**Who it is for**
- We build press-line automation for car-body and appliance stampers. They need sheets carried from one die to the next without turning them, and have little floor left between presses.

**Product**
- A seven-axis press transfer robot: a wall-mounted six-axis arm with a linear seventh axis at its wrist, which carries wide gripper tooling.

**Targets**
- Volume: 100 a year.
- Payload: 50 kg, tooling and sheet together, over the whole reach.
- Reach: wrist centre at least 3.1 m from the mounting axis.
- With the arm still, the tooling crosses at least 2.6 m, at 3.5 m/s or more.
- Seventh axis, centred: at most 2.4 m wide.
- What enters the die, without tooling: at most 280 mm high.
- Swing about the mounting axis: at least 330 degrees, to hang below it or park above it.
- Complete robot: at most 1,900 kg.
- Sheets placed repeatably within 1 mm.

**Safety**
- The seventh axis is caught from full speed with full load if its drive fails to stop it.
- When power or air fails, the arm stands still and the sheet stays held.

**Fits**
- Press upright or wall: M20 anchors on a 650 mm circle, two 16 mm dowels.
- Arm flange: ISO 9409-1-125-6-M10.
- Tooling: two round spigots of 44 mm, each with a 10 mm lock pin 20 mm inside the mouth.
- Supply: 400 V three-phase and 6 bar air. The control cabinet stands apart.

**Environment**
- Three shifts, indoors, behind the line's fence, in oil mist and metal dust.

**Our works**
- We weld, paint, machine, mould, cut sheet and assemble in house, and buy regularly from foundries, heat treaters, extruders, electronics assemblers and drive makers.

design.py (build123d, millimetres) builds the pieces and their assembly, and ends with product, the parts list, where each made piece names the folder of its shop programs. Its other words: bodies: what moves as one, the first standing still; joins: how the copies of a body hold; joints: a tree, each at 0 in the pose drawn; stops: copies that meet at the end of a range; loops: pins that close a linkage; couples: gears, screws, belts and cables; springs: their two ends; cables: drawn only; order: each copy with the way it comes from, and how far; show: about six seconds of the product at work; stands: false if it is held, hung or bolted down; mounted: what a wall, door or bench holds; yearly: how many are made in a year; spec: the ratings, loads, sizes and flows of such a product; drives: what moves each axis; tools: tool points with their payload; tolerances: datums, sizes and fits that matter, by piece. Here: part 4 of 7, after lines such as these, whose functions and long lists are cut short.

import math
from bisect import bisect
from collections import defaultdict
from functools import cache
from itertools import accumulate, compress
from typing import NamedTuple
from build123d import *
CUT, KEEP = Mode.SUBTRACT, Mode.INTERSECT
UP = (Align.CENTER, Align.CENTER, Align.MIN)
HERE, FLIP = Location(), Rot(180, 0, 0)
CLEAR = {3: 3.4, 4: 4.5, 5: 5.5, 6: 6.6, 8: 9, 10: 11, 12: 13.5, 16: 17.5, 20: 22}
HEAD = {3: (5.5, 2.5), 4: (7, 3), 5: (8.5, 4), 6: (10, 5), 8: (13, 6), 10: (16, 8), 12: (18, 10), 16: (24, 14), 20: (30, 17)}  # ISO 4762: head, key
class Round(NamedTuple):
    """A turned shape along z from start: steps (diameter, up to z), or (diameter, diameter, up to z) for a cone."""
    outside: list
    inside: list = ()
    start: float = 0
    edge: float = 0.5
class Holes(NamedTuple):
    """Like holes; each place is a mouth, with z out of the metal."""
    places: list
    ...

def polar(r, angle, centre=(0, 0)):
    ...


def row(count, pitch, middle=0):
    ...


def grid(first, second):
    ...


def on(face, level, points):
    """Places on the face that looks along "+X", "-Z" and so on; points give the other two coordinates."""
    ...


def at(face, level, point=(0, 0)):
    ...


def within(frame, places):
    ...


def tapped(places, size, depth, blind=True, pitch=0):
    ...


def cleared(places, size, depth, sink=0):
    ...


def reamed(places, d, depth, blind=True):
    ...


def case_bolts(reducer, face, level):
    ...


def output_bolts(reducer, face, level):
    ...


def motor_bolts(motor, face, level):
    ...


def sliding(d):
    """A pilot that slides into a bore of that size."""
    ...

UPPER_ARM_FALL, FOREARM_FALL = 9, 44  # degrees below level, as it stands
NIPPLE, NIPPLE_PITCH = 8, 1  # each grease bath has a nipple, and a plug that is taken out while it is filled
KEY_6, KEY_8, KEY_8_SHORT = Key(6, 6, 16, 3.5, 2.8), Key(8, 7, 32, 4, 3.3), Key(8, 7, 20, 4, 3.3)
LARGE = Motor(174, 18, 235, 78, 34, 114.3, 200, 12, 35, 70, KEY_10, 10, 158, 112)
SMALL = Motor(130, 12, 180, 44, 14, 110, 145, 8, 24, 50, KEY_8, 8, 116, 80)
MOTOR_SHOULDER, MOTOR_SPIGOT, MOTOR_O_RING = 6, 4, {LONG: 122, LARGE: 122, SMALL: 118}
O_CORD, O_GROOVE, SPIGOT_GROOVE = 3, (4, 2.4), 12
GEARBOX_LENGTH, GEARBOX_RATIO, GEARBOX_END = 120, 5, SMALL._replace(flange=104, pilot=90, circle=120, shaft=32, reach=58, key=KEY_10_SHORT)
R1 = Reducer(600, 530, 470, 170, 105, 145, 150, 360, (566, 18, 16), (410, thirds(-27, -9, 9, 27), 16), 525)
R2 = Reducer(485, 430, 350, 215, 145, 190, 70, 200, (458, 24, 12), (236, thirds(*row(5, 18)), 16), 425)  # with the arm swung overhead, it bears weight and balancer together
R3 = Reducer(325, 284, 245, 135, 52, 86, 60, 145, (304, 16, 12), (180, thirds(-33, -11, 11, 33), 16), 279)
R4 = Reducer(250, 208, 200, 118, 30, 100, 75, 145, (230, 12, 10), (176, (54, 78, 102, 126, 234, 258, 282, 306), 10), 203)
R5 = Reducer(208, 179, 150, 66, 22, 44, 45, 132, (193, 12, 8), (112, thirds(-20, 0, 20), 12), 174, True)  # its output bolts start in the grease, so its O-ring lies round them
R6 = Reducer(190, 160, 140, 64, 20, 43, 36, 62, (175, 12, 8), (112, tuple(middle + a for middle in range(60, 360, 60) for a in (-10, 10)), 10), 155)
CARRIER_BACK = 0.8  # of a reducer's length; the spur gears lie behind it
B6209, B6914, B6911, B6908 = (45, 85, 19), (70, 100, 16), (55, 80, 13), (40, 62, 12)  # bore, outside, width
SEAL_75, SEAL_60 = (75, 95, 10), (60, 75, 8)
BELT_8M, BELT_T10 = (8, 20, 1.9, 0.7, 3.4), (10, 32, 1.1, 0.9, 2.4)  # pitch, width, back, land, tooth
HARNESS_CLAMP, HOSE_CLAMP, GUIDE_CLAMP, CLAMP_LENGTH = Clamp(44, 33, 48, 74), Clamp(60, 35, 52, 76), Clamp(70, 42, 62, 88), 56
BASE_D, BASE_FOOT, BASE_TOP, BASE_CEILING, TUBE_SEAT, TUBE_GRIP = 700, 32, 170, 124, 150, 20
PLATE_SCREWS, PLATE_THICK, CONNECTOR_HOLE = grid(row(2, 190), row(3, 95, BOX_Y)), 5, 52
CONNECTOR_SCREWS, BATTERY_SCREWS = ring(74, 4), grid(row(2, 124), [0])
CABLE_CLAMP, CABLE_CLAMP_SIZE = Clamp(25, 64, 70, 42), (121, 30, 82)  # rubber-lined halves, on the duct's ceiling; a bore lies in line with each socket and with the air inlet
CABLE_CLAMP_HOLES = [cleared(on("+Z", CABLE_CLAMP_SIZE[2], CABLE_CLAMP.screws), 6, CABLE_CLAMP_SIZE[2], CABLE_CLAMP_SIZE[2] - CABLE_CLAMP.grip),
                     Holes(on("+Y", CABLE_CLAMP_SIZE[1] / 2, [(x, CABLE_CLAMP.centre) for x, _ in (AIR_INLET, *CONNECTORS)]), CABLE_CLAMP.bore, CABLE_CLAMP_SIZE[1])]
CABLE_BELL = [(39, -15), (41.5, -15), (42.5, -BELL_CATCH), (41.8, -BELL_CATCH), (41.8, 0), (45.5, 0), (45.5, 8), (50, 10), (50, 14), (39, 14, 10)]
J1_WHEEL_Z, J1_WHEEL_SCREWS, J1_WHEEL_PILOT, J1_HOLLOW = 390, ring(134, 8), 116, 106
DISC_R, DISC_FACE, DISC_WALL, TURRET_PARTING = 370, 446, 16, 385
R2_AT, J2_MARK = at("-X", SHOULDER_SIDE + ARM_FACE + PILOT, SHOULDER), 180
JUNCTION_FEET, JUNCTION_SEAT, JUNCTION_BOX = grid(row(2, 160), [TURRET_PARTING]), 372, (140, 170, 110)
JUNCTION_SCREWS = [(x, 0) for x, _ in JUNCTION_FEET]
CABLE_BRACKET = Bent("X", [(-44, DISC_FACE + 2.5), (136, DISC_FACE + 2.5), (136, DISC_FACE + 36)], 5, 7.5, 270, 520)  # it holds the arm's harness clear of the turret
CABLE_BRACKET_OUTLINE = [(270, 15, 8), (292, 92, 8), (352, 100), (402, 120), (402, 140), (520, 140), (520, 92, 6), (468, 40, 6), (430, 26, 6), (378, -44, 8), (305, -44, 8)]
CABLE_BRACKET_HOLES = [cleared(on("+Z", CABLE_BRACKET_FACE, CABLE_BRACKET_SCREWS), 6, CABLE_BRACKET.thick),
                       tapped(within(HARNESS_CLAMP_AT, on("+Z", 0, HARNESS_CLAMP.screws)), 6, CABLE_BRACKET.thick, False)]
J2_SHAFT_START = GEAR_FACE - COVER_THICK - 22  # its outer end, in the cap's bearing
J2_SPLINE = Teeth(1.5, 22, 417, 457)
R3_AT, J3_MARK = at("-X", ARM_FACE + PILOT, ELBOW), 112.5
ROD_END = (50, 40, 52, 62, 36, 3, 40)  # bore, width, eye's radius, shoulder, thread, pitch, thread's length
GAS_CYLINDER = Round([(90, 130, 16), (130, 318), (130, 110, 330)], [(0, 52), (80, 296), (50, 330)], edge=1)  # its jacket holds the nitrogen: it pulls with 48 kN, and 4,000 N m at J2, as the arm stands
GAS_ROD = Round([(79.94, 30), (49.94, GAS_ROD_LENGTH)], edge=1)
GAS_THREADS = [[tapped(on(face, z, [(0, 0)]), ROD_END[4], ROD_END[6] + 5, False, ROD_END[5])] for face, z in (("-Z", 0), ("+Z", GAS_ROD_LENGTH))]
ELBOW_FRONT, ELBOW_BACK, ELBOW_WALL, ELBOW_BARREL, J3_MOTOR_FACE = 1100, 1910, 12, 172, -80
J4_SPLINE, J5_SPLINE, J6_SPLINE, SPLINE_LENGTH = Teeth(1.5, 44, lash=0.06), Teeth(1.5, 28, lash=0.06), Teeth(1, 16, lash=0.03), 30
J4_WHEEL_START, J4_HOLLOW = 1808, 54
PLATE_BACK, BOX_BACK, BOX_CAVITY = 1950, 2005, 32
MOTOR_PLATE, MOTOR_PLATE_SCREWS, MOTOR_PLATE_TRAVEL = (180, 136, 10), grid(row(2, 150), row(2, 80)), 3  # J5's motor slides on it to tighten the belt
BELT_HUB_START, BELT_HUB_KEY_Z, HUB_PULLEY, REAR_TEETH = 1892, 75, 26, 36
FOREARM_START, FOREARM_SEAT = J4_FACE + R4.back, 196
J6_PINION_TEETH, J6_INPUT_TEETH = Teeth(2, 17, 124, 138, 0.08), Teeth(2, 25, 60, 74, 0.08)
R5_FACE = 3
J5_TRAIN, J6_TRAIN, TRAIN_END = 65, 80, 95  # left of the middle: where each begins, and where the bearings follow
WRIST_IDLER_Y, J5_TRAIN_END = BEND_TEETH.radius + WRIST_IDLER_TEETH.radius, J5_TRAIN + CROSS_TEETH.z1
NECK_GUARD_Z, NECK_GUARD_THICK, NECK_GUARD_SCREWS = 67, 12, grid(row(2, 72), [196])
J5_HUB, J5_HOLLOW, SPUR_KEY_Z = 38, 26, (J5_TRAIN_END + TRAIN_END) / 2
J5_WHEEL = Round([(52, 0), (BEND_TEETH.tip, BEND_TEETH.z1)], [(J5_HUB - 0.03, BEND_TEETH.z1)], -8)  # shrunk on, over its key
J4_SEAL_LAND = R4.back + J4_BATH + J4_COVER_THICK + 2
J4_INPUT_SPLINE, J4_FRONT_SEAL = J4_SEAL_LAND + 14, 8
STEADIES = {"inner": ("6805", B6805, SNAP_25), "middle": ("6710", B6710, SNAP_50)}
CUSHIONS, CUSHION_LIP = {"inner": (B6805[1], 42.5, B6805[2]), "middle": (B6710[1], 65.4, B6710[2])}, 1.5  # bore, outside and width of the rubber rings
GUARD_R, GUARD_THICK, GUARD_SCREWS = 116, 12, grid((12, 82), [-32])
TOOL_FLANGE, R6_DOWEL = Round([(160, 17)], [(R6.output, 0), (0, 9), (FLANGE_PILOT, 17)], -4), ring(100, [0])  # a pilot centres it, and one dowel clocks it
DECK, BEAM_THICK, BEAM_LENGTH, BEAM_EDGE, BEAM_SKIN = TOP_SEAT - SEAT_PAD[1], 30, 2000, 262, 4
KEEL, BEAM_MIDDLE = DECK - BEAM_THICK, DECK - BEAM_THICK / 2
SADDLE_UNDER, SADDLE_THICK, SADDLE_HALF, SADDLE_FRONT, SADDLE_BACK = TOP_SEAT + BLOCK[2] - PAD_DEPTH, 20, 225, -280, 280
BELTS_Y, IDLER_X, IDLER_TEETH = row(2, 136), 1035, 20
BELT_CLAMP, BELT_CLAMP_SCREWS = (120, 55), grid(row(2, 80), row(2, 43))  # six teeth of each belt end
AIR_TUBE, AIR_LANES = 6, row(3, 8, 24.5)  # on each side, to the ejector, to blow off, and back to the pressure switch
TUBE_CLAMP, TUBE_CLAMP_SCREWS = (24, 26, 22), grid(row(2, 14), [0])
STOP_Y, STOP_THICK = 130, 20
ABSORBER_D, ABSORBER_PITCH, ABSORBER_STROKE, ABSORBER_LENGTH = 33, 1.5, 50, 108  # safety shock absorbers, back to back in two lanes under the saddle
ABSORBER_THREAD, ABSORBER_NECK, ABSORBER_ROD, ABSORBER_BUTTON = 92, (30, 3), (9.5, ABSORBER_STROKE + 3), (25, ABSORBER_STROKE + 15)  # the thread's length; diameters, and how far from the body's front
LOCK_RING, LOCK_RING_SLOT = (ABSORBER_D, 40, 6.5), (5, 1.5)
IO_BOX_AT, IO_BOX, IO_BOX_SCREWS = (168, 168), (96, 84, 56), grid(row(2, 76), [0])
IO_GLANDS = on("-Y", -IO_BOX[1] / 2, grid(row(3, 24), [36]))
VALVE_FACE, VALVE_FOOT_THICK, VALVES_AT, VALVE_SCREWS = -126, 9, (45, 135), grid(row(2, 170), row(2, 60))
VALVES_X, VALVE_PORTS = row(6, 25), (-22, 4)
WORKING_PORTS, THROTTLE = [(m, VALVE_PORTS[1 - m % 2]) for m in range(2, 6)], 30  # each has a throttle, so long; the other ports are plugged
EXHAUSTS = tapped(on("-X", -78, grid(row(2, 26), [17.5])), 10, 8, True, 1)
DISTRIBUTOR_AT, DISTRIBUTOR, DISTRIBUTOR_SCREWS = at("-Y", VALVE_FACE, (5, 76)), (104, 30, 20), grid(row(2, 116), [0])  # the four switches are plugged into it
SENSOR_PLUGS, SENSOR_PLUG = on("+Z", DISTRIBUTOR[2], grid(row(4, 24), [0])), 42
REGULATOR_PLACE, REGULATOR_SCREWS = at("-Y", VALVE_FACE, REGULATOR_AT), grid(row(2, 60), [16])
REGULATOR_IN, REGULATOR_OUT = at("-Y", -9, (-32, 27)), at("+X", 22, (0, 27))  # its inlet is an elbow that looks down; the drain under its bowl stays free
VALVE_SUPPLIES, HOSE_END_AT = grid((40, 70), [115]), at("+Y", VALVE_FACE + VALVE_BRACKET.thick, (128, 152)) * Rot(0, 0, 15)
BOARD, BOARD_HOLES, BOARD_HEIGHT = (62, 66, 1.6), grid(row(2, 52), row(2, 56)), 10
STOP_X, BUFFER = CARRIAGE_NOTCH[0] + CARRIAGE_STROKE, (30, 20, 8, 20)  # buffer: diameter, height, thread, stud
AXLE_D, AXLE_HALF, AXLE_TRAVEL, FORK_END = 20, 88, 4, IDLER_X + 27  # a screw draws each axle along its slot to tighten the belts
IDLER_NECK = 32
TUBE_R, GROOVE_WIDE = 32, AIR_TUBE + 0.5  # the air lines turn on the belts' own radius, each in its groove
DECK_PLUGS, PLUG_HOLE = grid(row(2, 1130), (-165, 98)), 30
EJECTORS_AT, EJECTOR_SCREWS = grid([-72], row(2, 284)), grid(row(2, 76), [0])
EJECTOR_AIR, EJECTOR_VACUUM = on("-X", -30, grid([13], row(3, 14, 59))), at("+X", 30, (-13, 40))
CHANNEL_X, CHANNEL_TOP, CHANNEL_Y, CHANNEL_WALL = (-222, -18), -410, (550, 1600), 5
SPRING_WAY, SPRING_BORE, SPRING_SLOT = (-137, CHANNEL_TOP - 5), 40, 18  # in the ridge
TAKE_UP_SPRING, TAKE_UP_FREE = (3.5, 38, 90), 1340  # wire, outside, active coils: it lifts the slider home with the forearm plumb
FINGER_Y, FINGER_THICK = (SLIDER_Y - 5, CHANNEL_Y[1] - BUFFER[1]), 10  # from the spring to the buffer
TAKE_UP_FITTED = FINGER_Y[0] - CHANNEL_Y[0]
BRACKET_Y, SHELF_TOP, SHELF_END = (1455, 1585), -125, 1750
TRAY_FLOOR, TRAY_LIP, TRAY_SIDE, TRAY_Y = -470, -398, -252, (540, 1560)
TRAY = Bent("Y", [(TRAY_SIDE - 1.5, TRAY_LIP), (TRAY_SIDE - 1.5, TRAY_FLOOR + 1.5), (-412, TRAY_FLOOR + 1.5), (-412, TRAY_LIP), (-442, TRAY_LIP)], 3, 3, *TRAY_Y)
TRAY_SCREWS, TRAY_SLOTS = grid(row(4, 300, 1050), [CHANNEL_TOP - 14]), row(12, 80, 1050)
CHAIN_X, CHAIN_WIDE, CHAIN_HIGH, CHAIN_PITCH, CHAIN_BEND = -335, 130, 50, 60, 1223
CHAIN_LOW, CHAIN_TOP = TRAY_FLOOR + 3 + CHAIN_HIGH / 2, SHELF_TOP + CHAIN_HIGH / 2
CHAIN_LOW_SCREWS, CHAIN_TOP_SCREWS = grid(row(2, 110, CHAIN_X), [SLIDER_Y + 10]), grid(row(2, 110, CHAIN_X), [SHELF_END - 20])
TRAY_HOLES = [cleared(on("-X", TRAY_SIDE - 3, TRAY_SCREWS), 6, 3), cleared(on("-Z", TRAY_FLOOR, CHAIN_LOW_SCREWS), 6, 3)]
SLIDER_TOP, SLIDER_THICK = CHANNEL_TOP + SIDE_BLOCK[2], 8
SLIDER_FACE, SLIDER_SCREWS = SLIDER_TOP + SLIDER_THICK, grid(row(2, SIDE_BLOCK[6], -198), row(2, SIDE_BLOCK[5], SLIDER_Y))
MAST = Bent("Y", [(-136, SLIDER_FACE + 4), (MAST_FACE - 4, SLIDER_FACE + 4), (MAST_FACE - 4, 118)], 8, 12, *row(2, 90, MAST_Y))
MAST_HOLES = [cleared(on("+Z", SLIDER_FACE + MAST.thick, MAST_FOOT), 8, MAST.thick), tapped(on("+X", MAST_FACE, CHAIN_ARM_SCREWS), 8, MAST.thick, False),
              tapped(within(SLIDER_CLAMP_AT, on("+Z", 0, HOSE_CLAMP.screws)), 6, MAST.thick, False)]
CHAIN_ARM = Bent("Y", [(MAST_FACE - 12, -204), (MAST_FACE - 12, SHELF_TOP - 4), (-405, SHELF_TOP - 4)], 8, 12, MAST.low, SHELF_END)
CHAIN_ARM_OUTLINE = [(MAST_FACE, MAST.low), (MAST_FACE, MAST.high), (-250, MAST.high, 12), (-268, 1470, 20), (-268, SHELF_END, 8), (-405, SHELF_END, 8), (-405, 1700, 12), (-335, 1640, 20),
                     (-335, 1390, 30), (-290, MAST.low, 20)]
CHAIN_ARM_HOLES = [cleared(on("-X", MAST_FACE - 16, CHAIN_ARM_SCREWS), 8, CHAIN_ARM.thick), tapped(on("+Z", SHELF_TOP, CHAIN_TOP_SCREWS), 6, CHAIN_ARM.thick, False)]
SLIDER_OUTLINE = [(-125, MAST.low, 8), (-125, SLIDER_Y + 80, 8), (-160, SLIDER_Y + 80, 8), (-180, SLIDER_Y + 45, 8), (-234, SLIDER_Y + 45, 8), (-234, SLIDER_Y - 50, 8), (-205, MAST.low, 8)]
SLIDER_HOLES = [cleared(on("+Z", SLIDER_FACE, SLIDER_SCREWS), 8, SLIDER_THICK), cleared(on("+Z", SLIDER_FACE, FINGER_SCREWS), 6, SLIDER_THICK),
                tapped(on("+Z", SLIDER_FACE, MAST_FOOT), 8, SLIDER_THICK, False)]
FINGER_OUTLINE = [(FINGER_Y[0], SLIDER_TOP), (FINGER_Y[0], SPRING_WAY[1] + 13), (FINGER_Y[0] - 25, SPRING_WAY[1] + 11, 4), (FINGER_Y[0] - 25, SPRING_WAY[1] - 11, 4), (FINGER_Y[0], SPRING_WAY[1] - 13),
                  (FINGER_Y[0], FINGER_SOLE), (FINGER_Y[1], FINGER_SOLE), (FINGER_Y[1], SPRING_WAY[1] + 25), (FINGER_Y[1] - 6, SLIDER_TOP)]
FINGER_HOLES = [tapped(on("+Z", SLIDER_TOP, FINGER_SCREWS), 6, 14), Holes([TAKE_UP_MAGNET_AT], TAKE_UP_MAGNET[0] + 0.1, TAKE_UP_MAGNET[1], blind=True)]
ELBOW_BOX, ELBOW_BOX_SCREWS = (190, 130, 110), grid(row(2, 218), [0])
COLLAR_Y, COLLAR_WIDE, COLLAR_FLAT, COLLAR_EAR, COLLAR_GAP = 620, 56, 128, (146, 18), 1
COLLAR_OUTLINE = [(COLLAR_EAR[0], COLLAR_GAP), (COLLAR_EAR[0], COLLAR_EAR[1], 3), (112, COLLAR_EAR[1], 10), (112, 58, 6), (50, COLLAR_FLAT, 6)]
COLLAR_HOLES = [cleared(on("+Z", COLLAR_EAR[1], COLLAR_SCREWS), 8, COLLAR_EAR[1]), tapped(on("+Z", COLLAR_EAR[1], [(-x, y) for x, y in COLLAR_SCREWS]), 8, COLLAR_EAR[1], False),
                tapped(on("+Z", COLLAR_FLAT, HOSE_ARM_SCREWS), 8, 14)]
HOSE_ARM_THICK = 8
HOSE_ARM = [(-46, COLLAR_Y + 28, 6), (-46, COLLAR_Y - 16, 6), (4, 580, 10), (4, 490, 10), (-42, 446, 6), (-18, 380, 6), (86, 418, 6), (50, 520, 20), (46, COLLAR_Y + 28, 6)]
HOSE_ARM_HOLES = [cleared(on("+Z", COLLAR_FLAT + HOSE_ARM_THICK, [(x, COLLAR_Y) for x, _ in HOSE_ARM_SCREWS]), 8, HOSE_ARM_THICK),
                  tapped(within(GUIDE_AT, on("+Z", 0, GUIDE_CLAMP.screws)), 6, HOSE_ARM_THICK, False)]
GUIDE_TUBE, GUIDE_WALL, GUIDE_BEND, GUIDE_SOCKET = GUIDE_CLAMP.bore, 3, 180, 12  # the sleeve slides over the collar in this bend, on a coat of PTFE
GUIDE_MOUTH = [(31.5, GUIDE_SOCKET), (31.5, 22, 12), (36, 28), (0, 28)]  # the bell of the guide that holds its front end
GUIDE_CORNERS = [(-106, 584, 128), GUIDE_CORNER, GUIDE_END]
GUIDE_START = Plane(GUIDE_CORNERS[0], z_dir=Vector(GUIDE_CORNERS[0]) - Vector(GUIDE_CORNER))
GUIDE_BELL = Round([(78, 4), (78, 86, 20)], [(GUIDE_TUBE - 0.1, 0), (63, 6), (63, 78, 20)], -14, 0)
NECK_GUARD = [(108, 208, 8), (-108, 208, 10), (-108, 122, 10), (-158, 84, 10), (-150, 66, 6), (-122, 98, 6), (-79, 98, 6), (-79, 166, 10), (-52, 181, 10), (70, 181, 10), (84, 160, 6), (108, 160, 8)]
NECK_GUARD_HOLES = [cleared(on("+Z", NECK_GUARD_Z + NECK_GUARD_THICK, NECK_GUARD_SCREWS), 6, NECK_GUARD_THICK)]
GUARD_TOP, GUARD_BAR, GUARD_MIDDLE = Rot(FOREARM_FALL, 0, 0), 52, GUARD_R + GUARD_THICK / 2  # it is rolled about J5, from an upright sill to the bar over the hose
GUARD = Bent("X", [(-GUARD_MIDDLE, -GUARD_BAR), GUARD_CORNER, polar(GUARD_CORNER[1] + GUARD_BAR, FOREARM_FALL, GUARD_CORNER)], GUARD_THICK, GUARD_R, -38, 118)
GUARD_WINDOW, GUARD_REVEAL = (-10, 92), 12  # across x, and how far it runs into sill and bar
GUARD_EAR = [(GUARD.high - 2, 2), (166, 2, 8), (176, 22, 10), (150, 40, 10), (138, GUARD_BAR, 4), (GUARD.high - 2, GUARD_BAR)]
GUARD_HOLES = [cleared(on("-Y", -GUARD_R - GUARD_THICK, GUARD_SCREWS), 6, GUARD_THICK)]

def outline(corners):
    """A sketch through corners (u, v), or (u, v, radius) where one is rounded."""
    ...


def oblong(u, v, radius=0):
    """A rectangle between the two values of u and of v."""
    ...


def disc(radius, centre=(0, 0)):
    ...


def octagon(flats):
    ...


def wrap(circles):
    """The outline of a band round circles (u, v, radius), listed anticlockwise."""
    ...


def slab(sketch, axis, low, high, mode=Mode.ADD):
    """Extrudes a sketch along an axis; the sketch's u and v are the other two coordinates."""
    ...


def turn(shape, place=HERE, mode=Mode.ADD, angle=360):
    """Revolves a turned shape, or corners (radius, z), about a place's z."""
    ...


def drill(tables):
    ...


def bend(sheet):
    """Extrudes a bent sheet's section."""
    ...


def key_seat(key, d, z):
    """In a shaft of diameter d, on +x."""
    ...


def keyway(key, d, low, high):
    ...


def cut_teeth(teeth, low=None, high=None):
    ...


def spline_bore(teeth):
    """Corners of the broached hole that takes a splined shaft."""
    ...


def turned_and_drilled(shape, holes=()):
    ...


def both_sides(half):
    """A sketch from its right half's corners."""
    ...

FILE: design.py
@cache
def make_tray():
    with BuildPart() as tray:
        bend(TRAY)
        for y in TRAY_SLOTS:
            slab(wrap([(-430, y - 14, 4), (-430, y + 14, 4)]), "Z", TRAY_LIP - 2, TRAY_LIP + 2, CUT)
        drill(TRAY_HOLES)
    return tray.part


@cache
def make_slider():
    with BuildPart() as plate:
        slab(outline(SLIDER_OUTLINE), "Z", SLIDER_TOP, SLIDER_FACE)
        drill(SLIDER_HOLES)
    return plate.part


@cache
def make_spring_finger():
    with BuildPart() as finger:
        slab(outline(FINGER_OUTLINE), "X", *row(2, FINGER_THICK, SPRING_WAY[0]))
        drill(FINGER_HOLES)
    return finger.part


@cache
def make_slider_spring():
    wire, outside, _ = TAKE_UP_SPRING
    return turned_and_drilled(Round([(outside, TAKE_UP_FITTED)], [(outside - 2 * wire, TAKE_UP_FITTED)], edge=0))


def collar_section():
    with BuildSketch() as sketch:
        add(outline(COLLAR_OUTLINE + [(-u, *rest) for u, *rest in COLLAR_OUTLINE[::-1]]))
        Circle(FOREARM_SEAT / 2, mode=CUT)
    return sketch.face()


@cache
def make_collar_half():
    with BuildPart() as half:
        slab(collar_section(), "Y", *row(2, COLLAR_WIDE))
        drill(COLLAR_HOLES)
    return half.part


@cache
def make_hose_arm():
    with BuildPart() as arm:
        slab(outline(HOSE_ARM), "Z", COLLAR_FLAT, COLLAR_FLAT + HOSE_ARM_THICK)
        drill(HOSE_ARM_HOLES)
    return arm.part


def guide_path():
    with BuildLine(mode=Mode.PRIVATE) as path:
        FilletPolyline(*GUIDE_CORNERS, radius=GUIDE_BEND)
    return path.wire()


@cache
def make_guide_tube():
    path = guide_path()
    with BuildPart() as tube:
        with BuildSketch(GUIDE_START):
            Circle(GUIDE_TUBE / 2)
            Circle(GUIDE_TUBE / 2 - GUIDE_WALL, mode=CUT)
        sweep(path=path)
    return tube.part


@cache
def make_slider_mast():
    with BuildPart() as mast:
        bend(MAST)
        fillet(mast.edges().filter_by(Axis.X).group_by(Axis.Z)[-1], 12)
        drill(MAST_HOLES)
    return mast.part


@cache
def make_chain_arm():
    with BuildPart() as arm:
        bend(CHAIN_ARM)
        slab(outline(CHAIN_ARM_OUTLINE), "Z", CHANNEL_TOP, SHELF_TOP, KEEP)
        drill(CHAIN_ARM_HOLES)
    return arm.part


@cache
def make_cable_bracket():
    with BuildPart() as bracket:
        bend(CABLE_BRACKET)
        slab(outline(CABLE_BRACKET_OUTLINE), "Z", DISC_FACE, DISC_FACE + 50, KEEP)
        drill(CABLE_BRACKET_HOLES)
    return bracket.part


@cache
def make_neck_guard():
    with BuildPart() as plate:
        slab(outline(NECK_GUARD), "Z", NECK_GUARD_Z, NECK_GUARD_Z + NECK_GUARD_THICK)
        drill(NECK_GUARD_HOLES)
    return plate.part


@cache
def make_wrist_guard():
    (left, right), outer = GUARD_WINDOW, GUARD_R + GUARD_THICK
    with BuildPart() as guard:
        bend(GUARD)
        fillet(guard.edges().filter_by(Axis.Y).group_by(Axis.Z)[0], 26)
        slab(outline([(0, 0), (-2 * outer, 0), polar(2 * outer, 90 + FOREARM_FALL)]), "X", left, right, CUT)
        slab(outline([(left, 0), (left, -GUARD_REVEAL, 10), (right, -GUARD_REVEAL, 10), (right, 0)]), "Y", -outer, -GUARD_R, CUT)
        bar = Plane(GUARD_TOP).offset(GUARD_R)
        extrude(bar * outline([(left, 0), (left, GUARD_REVEAL, 10), (right, GUARD_REVEAL, 10), (right, 0)]), GUARD_THICK, bar.z_dir, mode=CUT)
        extrude(bar * outline(GUARD_EAR), GUARD_THICK, bar.z_dir)
        drill(GUARD_HOLES)
    return guard.part


# ---------------------------------------------------------------- bought: fasteners, bearings and seals


@cache
def make_screw(size, length):
    head, key = HEAD[size]
    with BuildPart() as screw:
        turn([(0, -length), (size / 2 - 0.6, -length), (size / 2, 0.6 - length), (size / 2, 0), (head / 2, 0), (head / 2, 0.9 * size), (head / 2 - 0.1 * size, size), (0, size)])
        with BuildSketch(Plane.XY.offset(size)):
            RegularPolygon(key / 2, 6, major_radius=False)
        extrude(amount=-0.55 * size, mode=CUT)
    return screw.part


@cache
def make_stud(size, length):
    return turned_and_drilled(Round([(size, 0)], [], -length, 1))


@cache
def make_set_screw(size, length):
    with BuildPart() as screw:
        turn(Round([(size, 0)], [], -length, 0.6))
        with BuildSketch():
            RegularPolygon(size / 4, 6, major_radius=False)
        extrude(amount=-0.5 * size, mode=CUT)
    return screw.part


@cache
def make_sleeve(bore, outside, length, edge=0):
    return turned_and_drilled(Round([(outside, length)], [(bore, length)], edge=edge))


@cache
def make_dowel(d, length, edge=1):
    return turned_and_drilled(Round([(d, length)], edge=edge))


@cache
def make_key(key):
    with BuildPart() as piece:
        slab(wrap([(0, side * (key.long - key.wide) / 2, key.wide / 2 + 0.01) for side in (-1, 1)]), "X", 0, key.high)
    return piece.part


@cache
def make_circlip(inside, outside, thick):
    with BuildPart() as clip:
        turn(Round([(outside, thick - 0.05)], [(inside, thick - 0.05)], edge=0))
        slab(oblong((0, outside), row(2, inside / 8)), "Z", 0, thick, CUT)
    return clip.part


@cache
def make_inner_ring(bore, outside, width):
    race = 0.3 * (outside - bore)
    return turned_and_drilled(Round([(bore + race, 0.3 * width), (bore + 0.6 * race, 0.7 * width), (bore + race, width)], [(bore, width)]))


@cache
def make_outer_ring(bore, outside, width):
    """With its balls and seals, which stand back from its faces."""
    race = 0.3 * (outside - bore)
    return turned_and_drilled(Round([(outside, width)], [(outside - race, 0.5), (bore + race + 0.04, 0.3 * width + 0.02), (bore + 0.6 * race + 0.04, 0.7 * width - 0.02),
                                                         (bore + race + 0.04, width - 0.5), (outside - race, width)]))


@cache
def make_shaft_seal(bore, outside, width):
    r, rim = bore / 2, outside / 2 + 0.04
    return turned_and_drilled([(r + 1, 0), (rim, 0), (rim, width), (rim - 2, width), (rim - 2, 2), (r + 3, 2), (r + 3, width - 1), (r + 1, width - 1), (r - 0.25, width - 2.5)])


@cache
def make_cushion_ring(bore, outside, width):
    """It is stretched over the bearing, which its two lips hold."""
    lip = CUSHION_LIP
    return turned_and_drilled(Round([(outside, width + lip)], [(bore - lip, 0), (bore - 0.1, width), (bore - lip, width + lip)], -lip, 0.2))


@cache
def make_o_ring(bore):
    with BuildPart() as seal:
        Torus((bore + O_CORD) / 2, O_CORD / 2)
    return seal.part


@cache
def make_tolerance_ring(tube):
    _, (bore, _, width), (seat, *_) = STEADIES[tube]
    return make_circlip(seat - 0.04, bore + 0.04, width - 0.05)


def o_ring_groove(bore, place):
    turn(Round([(bore + O_CORD + O_GROOVE[0], O_GROOVE[1])], [(bore + O_CORD - O_GROOVE[0], O_GROOVE[1])], edge=0), place, CUT)


def hexagon(flats, low, high):
    with BuildSketch() as sketch:
        RegularPolygon(flats / 2, 6, major_radius=False)
    slab(sketch.face(), "Z", low, high)


@cache
def make_grease_nipple():
    with BuildPart() as nipple:
        turn(Round([(NIPPLE, 0), (5, 6), (5, 6.5, 8), (6.5, 4, 10.5)], [], -5.5, 0))
        hexagon(9, 0, 3)
    return nipple.part


@cache
def make_lubricator():
    with BuildPart() as cartridge:
        turn(Round([(10, 0), (14, 8), (20, 50, 20), (50, 72), (44, 80)], [], -10, 1))
        hexagon(17, 0, 7)
    return cartridge.part


@cache
def make_nut(size, flats, high):
    with BuildPart() as nut:
        hexagon(flats, 0, high)
        turn([(0, 0), (flats / 2, 0), (0.6 * flats, 0.12 * flats), (0.6 * flats, high - 0.12 * flats), (flats / 2, high), (0, high)], mode=KEEP)
        Cylinder(size / 2, high, align=UP, mode=CUT)
    return nut.part


@cache
def make_grommet(hole, bore, length):
    return turned_and_drilled(Round([(hole + 0.3, 0), (hole + 4, 2)], [(bore, 2)], -length, 0.4))


@cache
def make_buffer():
    d, high, thread, stud = BUFFER
    return turned_and_drilled(Round([(thread, 0), (d, high)], [], -stud, 1))


@cache
def make_absorber():
    """Its z = 0 is the front of its body. The stop at the end of its stroke is built in."""
    plain, neck = ABSORBER_NECK
    return turned_and_drilled(Round([(plain, -neck - ABSORBER_THREAD), (ABSORBER_D, -neck), (plain, 0), ABSORBER_ROD, ABSORBER_BUTTON], [], -ABSORBER_LENGTH))


@cache
def make_lock_ring():
    (_, outside, thick), (wide, deep) = LOCK_RING, LOCK_RING_SLOT
    with BuildPart() as nut:
        add(make_sleeve(*LOCK_RING))
        with PolarLocations(outside / 2, 4):
            Box(2 * deep, wide, thick, align=UP, mode=CUT)
    return nut.part


@cache
def make_hole_plug():
    return turned_and_drilled(Round([(PLUG_HOLE, PLUG_HOLE + 1, -BEAM_SKIN), (PLUG_HOLE, 0), (46, 42, 2)], [(PLUG_HOLE - 3, 0)], -BEAM_SKIN - 3, 0))


# ---------------------------------------------------------------- bought: motors and gearing


def motor_rooms(motor):
    """Along z: the front and back of the stator and of the brake behind it; then the diameters of cavity and rotor."""
    front, back = -motor.plate - 4, 10 - motor.length
    return front, front + 0.7 * (back - front), front + 0.76 * (back - front), back, motor.stator, motor.rotor


def motor_flange(motor):
    slab(oblong(row(2, motor.flange), row(2, motor.flange), 12), "Z", -motor.plate, 0)
    turn(Round([(sliding(motor.pilot), MOTOR_SPIGOT)]))
    drill([cleared(motor_bolts(motor, "-Z", -motor.plate), motor.bolt, motor.plate)])


def key_height(motor):
    return motor.reach - motor.key.long / 2 - 5


def shaft_end(motor):
    return [tapped(on("+Z", motor.reach, [(0, 0)]), motor.end_screw, 2.4 * motor.end_screw)]


def motor_socket(motor):
    """Where the power lead leaves its plug, on the +y side."""
    return at("+Y", motor.flange / 2 + 36, (0, 34 - motor.length))


@cache
def make_motor_case(motor):
    front, _, _, back, cavity, _ = motor_rooms(motor)
    with BuildPart() as case:
        motor_flange(motor)
        slab(octagon(motor.flange - 2), "Z", -motor.length, -motor.plate)
        slab(oblong(row(2, 44), row(2, 44, 34 - motor.length), 5), "Y", motor.flange / 2 - 2, motor.flange / 2 + 6)
        turn(Round([(28, -22), (34, -10), (24, 0)], [], -31), motor_socket(motor))
        turn(Round([(motor.shaft + 10, back), (cavity, front), (motor.shaft + 10, MOTOR_SPIGOT)], [], -motor.length, 0), mode=CUT)
        o_ring_groove(MOTOR_O_RING[motor], FLIP)
    return case.part


@cache
def make_stator(motor):
    front, rear, _, _, cavity, rotor = motor_rooms(motor)
    with BuildPart() as stator:
        turn(Round([(cavity - 14, rear + 14), (cavity, front - 16), (cavity - 14, front - 2)], [(rotor + 12, rear + 14), (rotor + 1.2, front - 16), (rotor + 12, front - 2)], rear, 1))
    return stator.part


@cache
def make_rotor(motor):
    front, rear, _, back, _, drum = motor_rooms(motor)
    journal = motor.shaft + 9.94
    with BuildPart() as rotor:
        turn(Round([(48, -motor.length - 12), (journal, back + 0.1), (journal + 8, rear + 14), (drum, front - 16), (journal + 8, front - 0.1), (journal, MOTOR_SHOULDER), (motor.shaft, motor.reach)],
                   [], -motor.length - 16))
        key_seat(motor.key, motor.shaft, key_height(motor))
        drill(shaft_end(motor))
    return rotor.part


@cache
def make_brake(motor):
    _, _, front, back, cavity, _ = motor_rooms(motor)
    return turned_and_drilled(Round([(cavity, front - 12), (cavity - 12, front - 8), (cavity - 4, front)], [(motor.shaft + 18.4, front)], back))


@cache
def make_encoder(motor):
    with BuildPart() as cap:
        slab(octagon(motor.flange + 1), "Z", -motor.length - motor.cap, -motor.length)
        chamfer(cap.faces().sort_by(Axis.Z)[0].edges(), 6)
        turn(Round([(52, -motor.length - 11), (motor.flange - 16, -motor.length)], [], -motor.length - 17, 0), mode=CUT)
    return cap.part


def encoder_socket(motor):
    return at("+Y", motor.flange / 2 + 4, (0, -motor.length - motor.cap - motor.plug / 2))


@cache
def make_encoder_plug(motor):
    with BuildPart() as plug:
        slab(octagon(motor.flange - 22), "Z", -motor.length - motor.cap - motor.plug, -motor.length - motor.cap)
        turn(Round([(12, 0)], [], -18), encoder_socket(motor))
    return plug.part


GEARBOX_INPUT = Pos(0, 0, -GEARBOX_LENGTH)
GEARBOX_THREADS = [tapped(within(GEARBOX_INPUT, motor_bolts(SMALL, "-Z", 0)), 8, 16, False)]


@cache
def make_gearbox_case():
    with BuildPart() as case:
        motor_flange(GEARBOX_END)
        turn(Round([(100, -SMALL.plate)], [], 16 - GEARBOX_LENGTH, 0))
        extrude(GEARBOX_INPUT * oblong(row(2, SMALL.flange), row(2, SMALL.flange), 12), 16, dir=(0, 0, 1))
        turn(Round([(SMALL.pilot, 5 - GEARBOX_LENGTH), (46, -56), (84, -20), (40, MOTOR_SPIGOT)], [], -GEARBOX_LENGTH, 0), mode=CUT)
        drill(GEARBOX_THREADS)
    return case.part


@cache
def make_gearbox_output():
    with BuildPart() as shaft:
        turn(Round([(83.9, -20.1), (39.94, MOTOR_SHOULDER), (GEARBOX_END.shaft, GEARBOX_END.reach)], [], -50))
        key_seat(GEARBOX_END.key, GEARBOX_END.shaft, key_height(GEARBOX_END))
    return shaft.part


@cache
def make_gearbox_input():
    """Its z = 0 is the motor's flange."""
    with BuildPart() as sleeve:
        turn(Round([(45.94, GEARBOX_LENGTH - 55.9), (60, GEARBOX_LENGTH - 50.1)], [(SMALL.shaft, SMALL.reach + 2)], MOTOR_SHOULDER))
        keyway(SMALL.key, SMALL.shaft, MOTOR_SHOULDER, SMALL.reach)
    return sleeve.part


def carrier_holes(reducer):
    size, back = reducer.output_bolts[2], CARRIER_BACK * reducer.length
    return [cleared(output_bolts(reducer, "+Z", back), size, back) if reducer.through else tapped(output_bolts(reducer, "-Z", 0), size, 1.8 * size)]

@cache
def make_reducer_carrier(reducer):
    """The output flange and hold flange, with the two cycloid discs between them and a spur gear on each crankshaft."""
    length, d, cranks = reducer.length, sliding(reducer.output), 0.31 * reducer.output
    with BuildPart() as carrier:
        turn(Round([(d, 0.35 * length), (d + 12, 0.48 * length), (d - 10, 0.5 * length), (d + 12, 0.63 * length), (d, CARRIER_BACK * length)],
                   [(reducer.core, 0.5 * length), (reducer.core + 8, 0.58 * length), (reducer.core, CARRIER_BACK * length)]))
        with Locations((0, 0, CARRIER_BACK * length)), PolarLocations(cranks, 3):
            Cylinder(min(cranks - reducer.core / 2 - 0.5, d / 2 - cranks - 2), 0.09 * length, align=UP)
        o_ring_groove(reducer.o_ring, HERE)
        drill(carrier_holes(reducer) + [reamed(on("-Z", 0, R6_DOWEL), 8, 10)] * (reducer is R6))
    return carrier.part


@cache
def make_reducer_case(reducer):
    length, d, pilot = reducer.length, sliding(reducer.output) + 0.08, sliding(reducer.spigot)
    near, far = row(2, O_GROOVE[0], reducer.back + SPIGOT_GROOVE)
    groove = [(pilot, near), (reducer.spigot - 2 * O_GROOVE[1], far)]
    mouth = [(d, length)] if d < reducer.spigot - 16 else [(d, reducer.back - 4), (reducer.spigot - 16, length)]
    with BuildPart() as case:
        turn(Round([(pilot, reducer.front), (reducer.flange, reducer.back), *groove, (pilot, length)], [(d, 0.35 * length - 0.05), (d + 12, 0.63 * length + 0.05), *mouth], 0.45 * reducer.front))
        drill([cleared(case_bolts(reducer, "+Z", reducer.back), reducer.case_bolts[2], reducer.back - reducer.front)])
    return case.part


def input_shaft(reducer, outside, inside=()):
    length, d = reducer.length, reducer.core - 0.06
    turn(Round([(d, 0.5 * length + 0.05), (d + 7, 0.58 * length - 0.05), (d, outside[0]), *outside[1:]], inside, 0.15 * length))


J1_INPUT_END, J2_INPUT_END = J1_WHEEL_Z - BASE_TOP, R2_AT.position.X - J2_SHAFT_START - J2_SPLINE.z0
J3_INPUT_END, J5_INPUT_END = R3_AT.position.X - J3_MOTOR_FACE - MOTOR_SHOULDER, R5_FACE + J5_TRAIN_END - 1
J1_INPUT_THREADS = [tapped(on("+Z", J1_INPUT_END, J1_WHEEL_SCREWS), 8, 14)]
J5_SHOULDER = R5_FACE + J5_TRAIN + J5_WHEEL.start
J5_KEY_Z = (J5_SHOULDER + J5_INPUT_END) / 2


@cache
def make_j1_input():
    with BuildPart() as shaft:
        input_shaft(R1, [J1_INPUT_END, (J1_WHEEL_PILOT - 0.03, J1_INPUT_END + 10)], [(J1_HOLLOW, J1_INPUT_END + 10)])
        drill(J1_INPUT_THREADS)
    return shaft.part


@cache
def make_j2_input():
    with BuildPart() as shaft:
        input_shaft(R2, [J2_INPUT_END])
        slab(outline(spline_bore(J2_SPLINE)), "Z", J2_INPUT_END - J2_SPLINE.z1 + J2_SPLINE.z0 - 2, J2_INPUT_END, CUT)
    return shaft.part


@cache
def make_j3_input():
    with BuildPart() as shaft:
        input_shaft(R3, [J3_INPUT_END], [(0, J3_INPUT_END - LARGE.reach), (LARGE.shaft, J3_INPUT_END)])
        keyway(LARGE.key, LARGE.shaft, J3_INPUT_END - LARGE.reach + 6, J3_INPUT_END)
    return shaft.part


@cache
def make_j4_input():
    end = J4_INPUT_SPLINE + SPLINE_LENGTH
    with BuildPart() as shaft:
        input_shaft(R4, [J4_SEAL_LAND, (61, J4_INPUT_SPLINE), (J4_SPLINE.tip, end)], [(J4_HOLLOW, end)])
        turn(Round([(SEAL_60[0], R4.front)], [(J4_HOLLOW, R4.front)], J4_FRONT_SEAL - 1, 0))
        cut_teeth(J4_SPLINE, J4_INPUT_SPLINE, end)
    return shaft.part


@cache
def make_j5_input():
    with BuildPart() as shaft:
        input_shaft(R5, [J5_SHOULDER, (J5_HUB, J5_INPUT_END)], [(J5_HOLLOW, J5_INPUT_END)])
        key_seat(KEY_6, J5_HUB, J5_KEY_Z)
    return shaft.part


@cache
def make_j6_input():
    with BuildPart() as shaft:
        input_shaft(R6, [J6_INPUT_TEETH.z0, (J6_INPUT_TEETH.tip, J6_INPUT_TEETH.z1)])
        cut_teeth(J6_INPUT_TEETH)
    return shaft.part


def pitch_radius(belt, teeth):
    return teeth * belt[0] / 2 / math.pi


def cogs(belt, teeth, span=0, play=0):
    """Corners of a toothed belt's inside, round two like pulleys on the x axis; with no span, of one pulley."""
    pitch, _, _, land, tooth = belt
    r, arc = pitch_radius(belt, teeth), teeth * pitch / 2

    def corner(along, depth):
        half, along = divmod(along % (2 * (arc + span)), arc + span)
        u, v = polar(r - depth - play, math.degrees(min(along, arc) / r) - 90, (span / 2 - max(along - arc, 0), 0))
        return (span / 2 - u, -v) if half else (span / 2 + u, v)

    form = [(-0.3, land), (-0.17, land + tooth), (0.17, land + tooth), (0.3, land)]
    return [corner((k + share) * pitch + math.copysign(play, share), depth) for k in range(teeth + round(2 * span / pitch)) for share, depth in form]


@cache
def make_belt(belt, teeth, span):
    back = pitch_radius(belt, teeth) + belt[2]
    with BuildPart() as band:
        slab(wrap([(0, 0, back), (span, 0, back)]), "Z", *row(2, belt[1]))
        slab(outline(cogs(belt, teeth, span)), "Z", *row(2, belt[1]), CUT)
    return band.part


def pulley(belt, teeth, middle, hub, bore, key=None, flanges=(True, True)):
    """flanges: on its low side, and on its high side."""
    low, high = row(2, belt[1] + 2, middle)
    with BuildPart() as wheel:
        slab(outline(cogs(belt, teeth, play=0.01)), "Z", low, high)
        for z in compress((low - 1.5, high), flanges):
            slab(disc(pitch_radius(belt, teeth) + 3), "Z", z, z + 1.5)
        turn(Round([hub], edge=0))
        turn(Round(bore, edge=0), mode=CUT)
        if key:
            keyway(key, bore[0][0], 0, bore[0][1])
    return wheel.part


# A closed belt's two pulleys have one flange each, on opposite sides: the belt goes on between the first and the second.
INNER_FLANGE = True, False
REAR_BELT_Y, J5_MOTOR_Y = BELT_HUB_START + BELT_HUB_KEY_Z, BOX_BACK + MOTOR_PLATE[2]


@cache
def make_hub_pulley():
    return pulley(BELT_8M, REAR_TEETH, HUB_PULLEY / 2, (66, HUB_PULLEY), [(B6911[0], HUB_PULLEY)], KEY_8_SHORT, INNER_FLANGE)


@cache
def make_motor_pulley():
    middle = J5_MOTOR_Y - MOTOR_SHOULDER - REAR_BELT_Y
    return pulley(BELT_8M, REAR_TEETH, middle, (44, 45), [(SMALL.shaft, 45), (32, middle + 13)], SMALL.key, INNER_FLANGE)


IDLER_MIDDLE, IDLER_SLEEVE = BELTS_Y[1] - STOP_THICK / 2, AXLE_HALF - STOP_THICK / 2


@cache
def make_idler_wheel():
    return pulley(BELT_T10, IDLER_TEETH, IDLER_MIDDLE, (10, 1), [(40.04, IDLER_SLEEVE)])


@cache
def make_idler_sleeve():
    low, high = row(2, BELT_T10[1] + 5.2, IDLER_MIDDLE)
    return turned_and_drilled(Round([(IDLER_NECK, low - 1.5), (44, low), (40, high), (44, IDLER_SLEEVE)], [(AXLE_D, IDLER_SLEEVE)], edge=0.3))


CLAMP_FACE, CLAMP_THICK = -BELT_T10[3] - BELT_T10[4], 8  # from the belt's pitch line; the grooves that take the belt's teeth are left off
CLAMP_LANDS = BELT_T10[2] - CLAMP_FACE
CLAMP_THREADS = [tapped(on("+Z", BELT_T10[2], BELT_CLAMP_SCREWS), 5, CLAMP_THICK + CLAMP_LANDS, False)]


@cache
def make_belt_clamp():
    with BuildPart() as plate:
        slab(oblong(row(2, BELT_CLAMP[0]), row(2, BELT_CLAMP[1])), "Z", CLAMP_FACE - CLAMP_THICK, BELT_T10[2])
        slab(oblong(row(2, BELT_CLAMP[0]), row(2, BELT_T10[1] + 1)), "Z", CLAMP_FACE, BELT_T10[2], CUT)
        drill(CLAMP_THREADS)
    return plate.part


def rail_section(rail, play=0):
    wide, high, waist = rail[0] / 2 + play, rail[1], rail[2] / 2 + play
    half = [(wide, 0), (wide, 0.25 * high), (waist, 0.4 * high), (waist, 0.55 * high), (wide, 0.7 * high), (wide, 0.92 * high), (wide - 1.4, high + play)]
    return outline(half + [(-u, v) for u, v in half[::-1]])


def rail_holes(rail):
    return Holes(on("+Z", rail[1], grid(row((rail[3] - 20) // rail[4] + 1, rail[4]), [0])), rail[6][0], rail[1], sink=rail[6][1:])


@cache
def make_rail(rail):
    with BuildPart() as bar:
        slab(rail_section(rail), "X", *row(2, rail[3]))
        drill([rail_holes(rail)])
    return bar.part


def block_threads(block):
    return [tapped(on("+Z", block[2], grid(row(2, block[5]), row(2, block[6]))), block[7], block[8], block[0] == block[1])]


@cache
def make_rail_block(block, rail):
    flange, body, high, length, steel, *_, depth = block
    with BuildPart() as piece:
        slab(oblong(row(2, body), (4.6 if rail[0] < 30 else 7.5, high - 1)), "X", *row(2, length))
        slab(oblong(row(2, flange), (high - depth, high)), "X", *row(2, steel))
        slab(rail_section(rail, 0.02), "X", *row(2, length), CUT)
        drill(block_threads(block))
    return piece.part


@cache
def make_gas_cylinder():
    return turned_and_drilled(GAS_CYLINDER, GAS_THREADS[0])


@cache
def make_gas_rod():
    return turned_and_drilled(GAS_ROD, GAS_THREADS[1])


@cache
def make_rod_end():
    """The eye's axis is x."""
    _, width, eye, shoulder, thread, _, stud = ROD_END
    with BuildPart() as end:
        slab(disc(eye), "X", *row(2, width - 4))
        turn(Round([(34, 50, shoulder - 8), (50, shoulder), (thread, shoulder + stud)], [], eye - 12, 1))
        slab(disc(35.02), "X", *row(2, width), CUT)
    return end.part


# ---------------------------------------------------------------- bought: electrics and air


@cache
def make_base_connector():
    with BuildPart() as connector:
        slab(oblong(row(2, 66), row(2, 66), 6), "Z", 0, 4)
        turn(Round([(CONNECTOR_HOLE - 1, 0), (56, 14), (60, 26)], [(0, 8), (48, 26)], -18))
        drill([cleared(on("+Z", 4, CONNECTOR_SCREWS), 4, 4)])
    return connector.part


def boxed(size, ears, screws, thread, radius=5):
    """A closed housing on a thin foot, which its screws pass."""
    with BuildPart() as unit:
        slab(oblong(row(2, size[0]), row(2, size[1]), radius), "Z", 0, size[2])
        fillet(unit.faces().sort_by(Axis.Z)[-1].edges(), radius - 2)
        slab(oblong(row(2, ears[0]), row(2, ears[1]), 4), "Z", 0, ears[2])
        drill([cleared(on("+Z", ears[2], screws), thread, ears[2])])
    return unit.part


@cache
def make_battery_box():
    with BuildPart() as box:
        add(boxed((112, 58, 56), (138, 30, 4), BATTERY_SCREWS, 4))
        turn(Round([(11, 0)], [], -12))
    return box.part


@cache
def make_bulkhead_union():
    with BuildPart() as union:
        turn(Round([(17, -18), (20, 0), (19, 18), (15, 21), (19, 23)], [(12, -8), (9, 6), (12, 23)], -26, 0.4))
        hexagon(24, 0, 6)
        slab(disc(4.5), "Z", 0, 6, CUT)
    return union.part


@cache
def make_ring_terminal():
    with BuildPart() as terminal:
        slab(wrap([(0, 0, 6), (13, 0, 2.5)]), "Z", 0, 1)
        slab(disc(3.2), "Z", 0, 1, CUT)
        turn(Round([(6.7, 26.5)], [(0, 16), (4.5, 26.5)], 13), at("+X", 0, (0, 3.4)))
    return terminal.part


def outlets(face, level, *leads):
    """Plugs and glands on a box's wall: the place, and the diameter of the lead, of each (u, v, diameter)."""
    return [(at(face, level, lead[:2]), lead[2]) for lead in leads]


GLAND = 22
TURRET_OUTLETS = {
    "trunks": outlets("-Y", -JUNCTION_BOX[1] / 2, *[(x, 82, 25) for x in row(3, 39, 9)]),
    "arm": outlets("-Y", -JUNCTION_BOX[1] / 2, (-40, 34, 20), (-6, 34, 13), (22, 34, 12)),
    "J1": outlets("+X", JUNCTION_BOX[0] / 2, (-48, 34, 15), (-48, 64, 8)), "J2": outlets("-X", -JUNCTION_BOX[0] / 2, (48, 38, 15), (48, 76, 8)),
}
ELBOW_OUTLETS = {
    "arm": outlets("+Z", ELBOW_BOX[2], (-10, 36, 20), (-44, 36, 13), (24, 36, 12)),
    "power": outlets("+X", ELBOW_BOX[0] / 2, (44, 40, 15), (-22, 76, 12), (22, 76, 12), (-44, 40, 12)),
    "encoders": outlets("+Z", ELBOW_BOX[2], *[(68, y, 7) for y in (39, -13, 13, -39)]),
    "tool": outlets("-X", -ELBOW_BOX[0] / 2, (44, 66, 7), (20, 66, 12), (-20, 66, 12), (-44, 66, 8), (34, 91, 4), (-34, 91, 4)),
    "switch": outlets("-X", -ELBOW_BOX[0] / 2, (-44, 30, 4)),
}


def junction(size, screws, groups):
    with BuildPart() as box:
        add(boxed(size, (2 * screws[1][0] + 28, 44, 6), screws, 8, 12))
        for place, d in (outlet for group in groups.values() for outlet in group):
            turn(Round([(d + 12, 6), (d + 8, 9), (d + 11, GLAND - 3), (d + 11, d + 3, GLAND)], [], -3, 0), place)
    return box.part


@cache
def make_junction_box():
    return junction(JUNCTION_BOX, JUNCTION_SCREWS, TURRET_OUTLETS)


@cache
def make_elbow_box():
    return junction(ELBOW_BOX, ELBOW_BOX_SCREWS, ELBOW_OUTLETS)


@cache
def make_push_in_fitting(tube):
    with BuildPart() as fitting:
        turn(Round([(12, 0), (tube + 7, 18), (tube + 3, 21), (tube + 7, 23)], [(tube / 2 + 1, 6), (tube, 23)], -8, 0.4))
        hexagon(19.2, 0, 6)
        slab(disc(tube / 4 + 0.5), "Z", 0, 6, CUT)
    return fitting.part


SOCKET, SHUT_OFF = 14, 76


def push_in_socket(tube, place):
    turn(Round([(tube + 6, SOCKET - 4), (tube + 3, SOCKET - 2), (tube + 6, SOCKET)], [(0, 2), (tube, SOCKET)], -2, 0.4), place)


@cache
def make_valve_base():
    with BuildPart() as base:
        slab(oblong(row(2, 184), row(2, 76), 4), "Z", 0, VALVE_FOOT_THICK)
        slab(oblong(row(2, 156), row(2, 76)), "Z", VALVE_FOOT_THICK, 26)
        for x, z in VALVE_SUPPLIES:
            push_in_socket(12, at("-Z", 0, (x - VALVES_AT[0], z - VALVES_AT[1])))
        drill([cleared(on("+Z", VALVE_FOOT_THICK, VALVE_SCREWS), 4, VALVE_FOOT_THICK), EXHAUSTS])
    return base.part


@cache
def make_solenoid_valve():
    with BuildPart() as valve:
        slab(oblong(row(2, 20), (-36, 30), 2), "Z", 0, 34)
        slab(oblong(row(2, 17), (28, 62), 4), "Z", 4, 40)
        for y in VALVE_PORTS:
            push_in_socket(AIR_TUBE, Pos(0, y, 34))
    return valve.part


@cache
def make_throttle():
    with BuildPart() as throttle:
        turn(Round([(AIR_TUBE, 1), (14, THROTTLE - SOCKET)], [], 2 - SOCKET))
        turn(Round([(10, 12), (5, 16), (11, 21)]), at("+X", 0, (0, 8.5)))
        push_in_socket(AIR_TUBE, Pos(0, 0, THROTTLE - SOCKET))
    return throttle.part


@cache
def make_port_plug():
    return turned_and_drilled(Round([(AIR_TUBE, 10), (9, 16)], [], 2 - SOCKET))


@cache
def make_silencer():
    with BuildPart() as silencer:
        turn(Round([(10, 0), (12, 5), (12, 8, 26)], [(6, 20)], -6))
        hexagon(13, 0, 5)
    return silencer.part


@cache
def make_shut_off_valve():
    with BuildPart() as valve:
        slab(oblong(row(2, 44), row(2, 44), 5), "Z", 6, SHUT_OFF - SOCKET)
        turn(Round([(12, 0)], [], -8))
        hexagon(19, 0, 6)
        turn(Round([(30, 8), (42, 38, 20)], edge=1), at("-X", -21, (0, 34)))
        slab(oblong(row(2, 10), row(2, 52, 34), 3), "X", -54, -40)
        push_in_socket(12, Pos(0, 0, SHUT_OFF - SOCKET))
    return valve.part


DISTRIBUTOR_LEAD = at("-X", -DISTRIBUTOR[0] / 2 - 1, (-13, 11)) * Rot(40, 0, 0) * Pos(0, 0, 3)


@cache
def make_sensor_distributor():
    with BuildPart() as block:
        add(boxed(DISTRIBUTOR, (128, 16, 4), DISTRIBUTOR_SCREWS, 4))
        turn(Round([(11, 0)], [], -9), DISTRIBUTOR_LEAD)
        for place in SENSOR_PLUGS:
            turn(Round([(12, 3), (15, 14), (13, 30), (13, 7, SENSOR_PLUG)], [], -1, 0), place)
    return block.part


@cache
def make_pressure_switch():
    with BuildPart() as switch:
        slab(oblong(row(2, 30), row(2, 30), 3), "Z", 0, 28)
        slab(oblong(row(2, 22), (-2, 10), 1), "Z", 27, 28, CUT)
        turn(Round([(10, -9), (12, 0)], [(AIR_TUBE, -10), (3, 0)], -22))
    return switch.part


@cache
def make_regulator():
    with BuildPart() as unit:
        add(boxed((44, 44, 50), (72, 43, 4), REGULATOR_SCREWS, 4))
        turn(Round([(42, 66)], [(0, 63), (37, 66)], 49))
        turn(Round([(26, 30), (34, 32, 56)], [], 20, 1), at("+Y", 0, (0, 27)))
        turn(Round([(38, 62), (38, 20, 74), (10, 84)], [], 20, 1), at("-Y", 0, (0, 27)))
        with Locations(REGULATOR_IN * Pos(0.5, 0, -9)):
            Box(20, 19, 18)
        for port in (REGULATOR_IN, REGULATOR_OUT):
            push_in_socket(12, port)
    return unit.part


@cache
def make_ejector():
    with BuildPart() as unit:
        add(boxed((60, 44, 104), (92, 30, 5), EJECTOR_SCREWS, 5))
        turn(Round([(24, 36), (44, 82), (44, 30, 88)], [], 28, 1), at("+X", 0, (0, 96)) * Pos(0, 0, -52))
        for place in EJECTOR_AIR:
            push_in_socket(AIR_TUBE, place)
        push_in_socket(12, EJECTOR_VACUUM)
    return unit.part


@cache
def make_proximity_switch(thread):
    with BuildPart() as switch:
        turn(Round([(12, 18), (9, 30)], [], -thread))
        hexagon(17, 0, 4)
    return switch.part


IO_BOX_THREADS = [tapped(on("+Z", IO_BOX[2] - 4, grid(row(2, IO_BOX[0] - 9), row(2, IO_BOX[1] - 9))), 3, 9), tapped(on("+Z", BOARD_HEIGHT, BOARD_HOLES), 3, 6)]


@cache
def make_io_box():
    wide, deep, high = IO_BOX
    with BuildPart() as box:
        slab(oblong(row(2, wide), row(2, deep), 4), "Z", 0, high - 4)
        slab(outline([(u * (wide / 2 - a), v * (deep / 2 - b)) for u, v in ((1, -1), (1, 1), (-1, 1), (-1, -1)) for a, b in ((3, 14), (14, 3))[::u * v]]), "Z", 3, high, CUT)
        with Locations(*BOARD_HOLES):
            Cylinder(3.5, BOARD_HEIGHT, align=UP)
        for gland in IO_GLANDS:
            turn(Round([(20, 5), (17, 16)], [], -1), gland)
            slab(disc(6.5, (gland.position.X, gland.position.Z)), "Y", -deep / 2 - 16, -deep / 2 + 4, CUT)
        drill([*IO_BOX_THREADS, cleared(on("+Z", 3, IO_BOX_SCREWS), 4, 3)])
    return box.part


@cache
def make_io_lid():
    with BuildPart() as lid:
        slab(oblong(row(2, IO_BOX[0]), row(2, IO_BOX[1]), 4), "Z", IO_BOX[2] - 4, IO_BOX[2])
        drill([cleared(within(Pos(0, 0, 4), IO_BOX_THREADS[0].places), 3, 4)])
    return lid.part


@cache
def make_hose_clamp(clamp):
    half, ends, axis = clamp.pitch / 2 + 8, row(2, CLAMP_LENGTH), at("+Y", 0, (0, clamp.centre))
    with BuildPart() as piece:
        slab(both_sides([(half, 0), (half, clamp.grip, 2)]), "Y", *ends)
        turn(Round([(clamp.bore + 10, ends[1])], [], ends[0], 0), axis)
        for y in row(2, 40):
            turn(Round([(clamp.bore + 16, y + 4)], [], y - 4, 1), axis)
        slab(oblong(row(2, 2 * half), ends), "Z", -10, 0, CUT)
        if clamp is GUIDE_CLAMP:  # one of its screws draws the slit shut on the tube
            turn([(0, ends[0]), (GUIDE_TUBE / 2, ends[0]), (GUIDE_TUBE / 2, GUIDE_SOCKET), *GUIDE_MOUTH], axis, CUT)
            slab(oblong((0, half), row(2, 2, clamp.centre)), "Y", *ends, CUT)
        else:
            turn(Round([(clamp.bore, ends[1])], [], ends[0], 0), axis, CUT)
        drill([cleared(on("+Z", clamp.grip, clamp.screws), 6, clamp.grip)])
    return piece.part


@cache
def make_cable_clamp(low, high):
    """One half; they part through the bores."""
    wide, long, _ = CABLE_CLAMP_SIZE
    with BuildPart() as half:
        slab(oblong(row(2, wide), row(2, long), 3), "Z", low, high)
        drill(CABLE_CLAMP_HOLES)
    return half.part


@cache
def make_cable_bell():
    return turned_and_drilled(CABLE_BELL)


@cache
def make_guide_bell():
    return turned_and_drilled(GUIDE_BELL)


TUBE_CLAMP_THREADS = [tapped(on("-Z", 0, TUBE_CLAMP_SCREWS), 4, 6)]


@cache
def make_tube_clamp():
    with BuildPart() as clamp:
        Box(*TUBE_CLAMP, align=UP)
        drill([Holes(on("+X", TUBE_CLAMP[0] / 2, [(y - AIR_LANES[1], SADDLE_UNDER - BEAM_MIDDLE - TUBE_R) for y in AIR_LANES]), AIR_TUBE, TUBE_CLAMP[0]), *TUBE_CLAMP_THREADS])
    return clamp.part


CHAIN_RADIUS = (CHAIN_TOP - CHAIN_LOW) / 2
CHAIN_LOWER_RUN = (CHAIN_BEND, SHELF_END), row(2, 2 * CHAIN_HIGH, CHAIN_LOW)
CHAIN_THREADS = [tapped(on("-Z", TRAY_FLOOR + TRAY.thick, CHAIN_LOW_SCREWS), 6, 15)]
CHAIN_TOP_HOLES = [cleared(on("+Z", SHELF_TOP + CHAIN_HIGH, CHAIN_TOP_SCREWS), 6, CHAIN_HIGH, CHAIN_HIGH - 12)]


def chain_link(along):
    """The place of the link so far along from the bend's lower end; its y runs with the chain."""
    bend_length = math.pi * CHAIN_RADIUS
    angle = math.degrees(min(max(along, 0), bend_length) / CHAIN_RADIUS)
    straight = min(along, 0) + max(along - bend_length, 0)
    return Pos(CHAIN_X, CHAIN_BEND, CHAIN_LOW + CHAIN_RADIUS) * Rot(-angle, 0, 0) * Pos(0, -straight, -CHAIN_RADIUS)


@cache
def chain_band():
    middle, half, end = (CHAIN_BEND, CHAIN_LOW + CHAIN_RADIUS), CHAIN_HIGH / 2, CHAIN_LOW_SCREWS[0][1] - 18
    with BuildPart(mode=Mode.PRIVATE) as link:
        Box(CHAIN_WIDE, CHAIN_PITCH - 14, CHAIN_HIGH - 2)
        Box(CHAIN_WIDE - 24, CHAIN_PITCH, CHAIN_HIGH - 12, mode=CUT)
        with GridLocations(0, CHAIN_PITCH - 14, 1, 2):
            Box(CHAIN_WIDE - 24, 24, CHAIN_HIGH, mode=CUT)
    with BuildPart(mode=Mode.PRIVATE) as chain:
        for x in row(2, CHAIN_WIDE - 12, CHAIN_X):
            slab(wrap([(*middle, CHAIN_RADIUS + half - 4), (SHELF_END + 300, middle[1], CHAIN_RADIUS + half - 4)]), "X", x - 4, x + 4)
            slab(wrap([(*middle, CHAIN_RADIUS - half + 4), (SHELF_END + 300, middle[1], CHAIN_RADIUS - half + 4)]), "X", x - 4, x + 4, CUT)
        ends = [(900, CHAIN_LOW - half), (end, CHAIN_LOW - half), (end, middle[1]), (SHELF_END - 10, middle[1]), (SHELF_END - 10, CHAIN_TOP + half), (900, CHAIN_TOP + half)]
        slab(outline(ends), "X", -500, 0, KEEP)
        with Locations(*[chain_link(k * CHAIN_PITCH) for k in range(-4, 17)]):
            add(link.part)
    return chain.part


@cache
def make_energy_chain():
    """The lower run, with the bracket that holds it to the tray."""
    with BuildPart() as run:
        add(chain_band())
        slab(oblong(*CHAIN_LOWER_RUN), "X", -500, 0, KEEP)
        for x, y in CHAIN_LOW_SCREWS:
            slab(oblong(row(2, 18, x), row(2, 40, y), 2), "Z", *row(2, CHAIN_HIGH, CHAIN_LOW))
        drill(CHAIN_THREADS)
    return run.part


@cache
def make_chain_bend():
    """The bend and the upper run, with the bracket that the slider draws."""
    with BuildPart() as run:
        add(chain_band())
        slab(oblong(*CHAIN_LOWER_RUN), "X", -500, 0, CUT)
        for x, y in CHAIN_TOP_SCREWS:
            slab(oblong(row(2, 18, x), row(2, 36, y), 2), "Z", SHELF_TOP, SHELF_TOP + CHAIN_HIGH)
        drill(CHAIN_TOP_HOLES)
    return run.part

# ---------------------------------------------------------------- putting it together

PLACES, BODIES, JOINS, ORDER = defaultdict(list), defaultdict(list), [], []
JOINTS, COUPLES, GROUPS, ROTORS = [], [], [], {}
SIZE_OF = {hole: size for size, hole in CLEAR.items()}
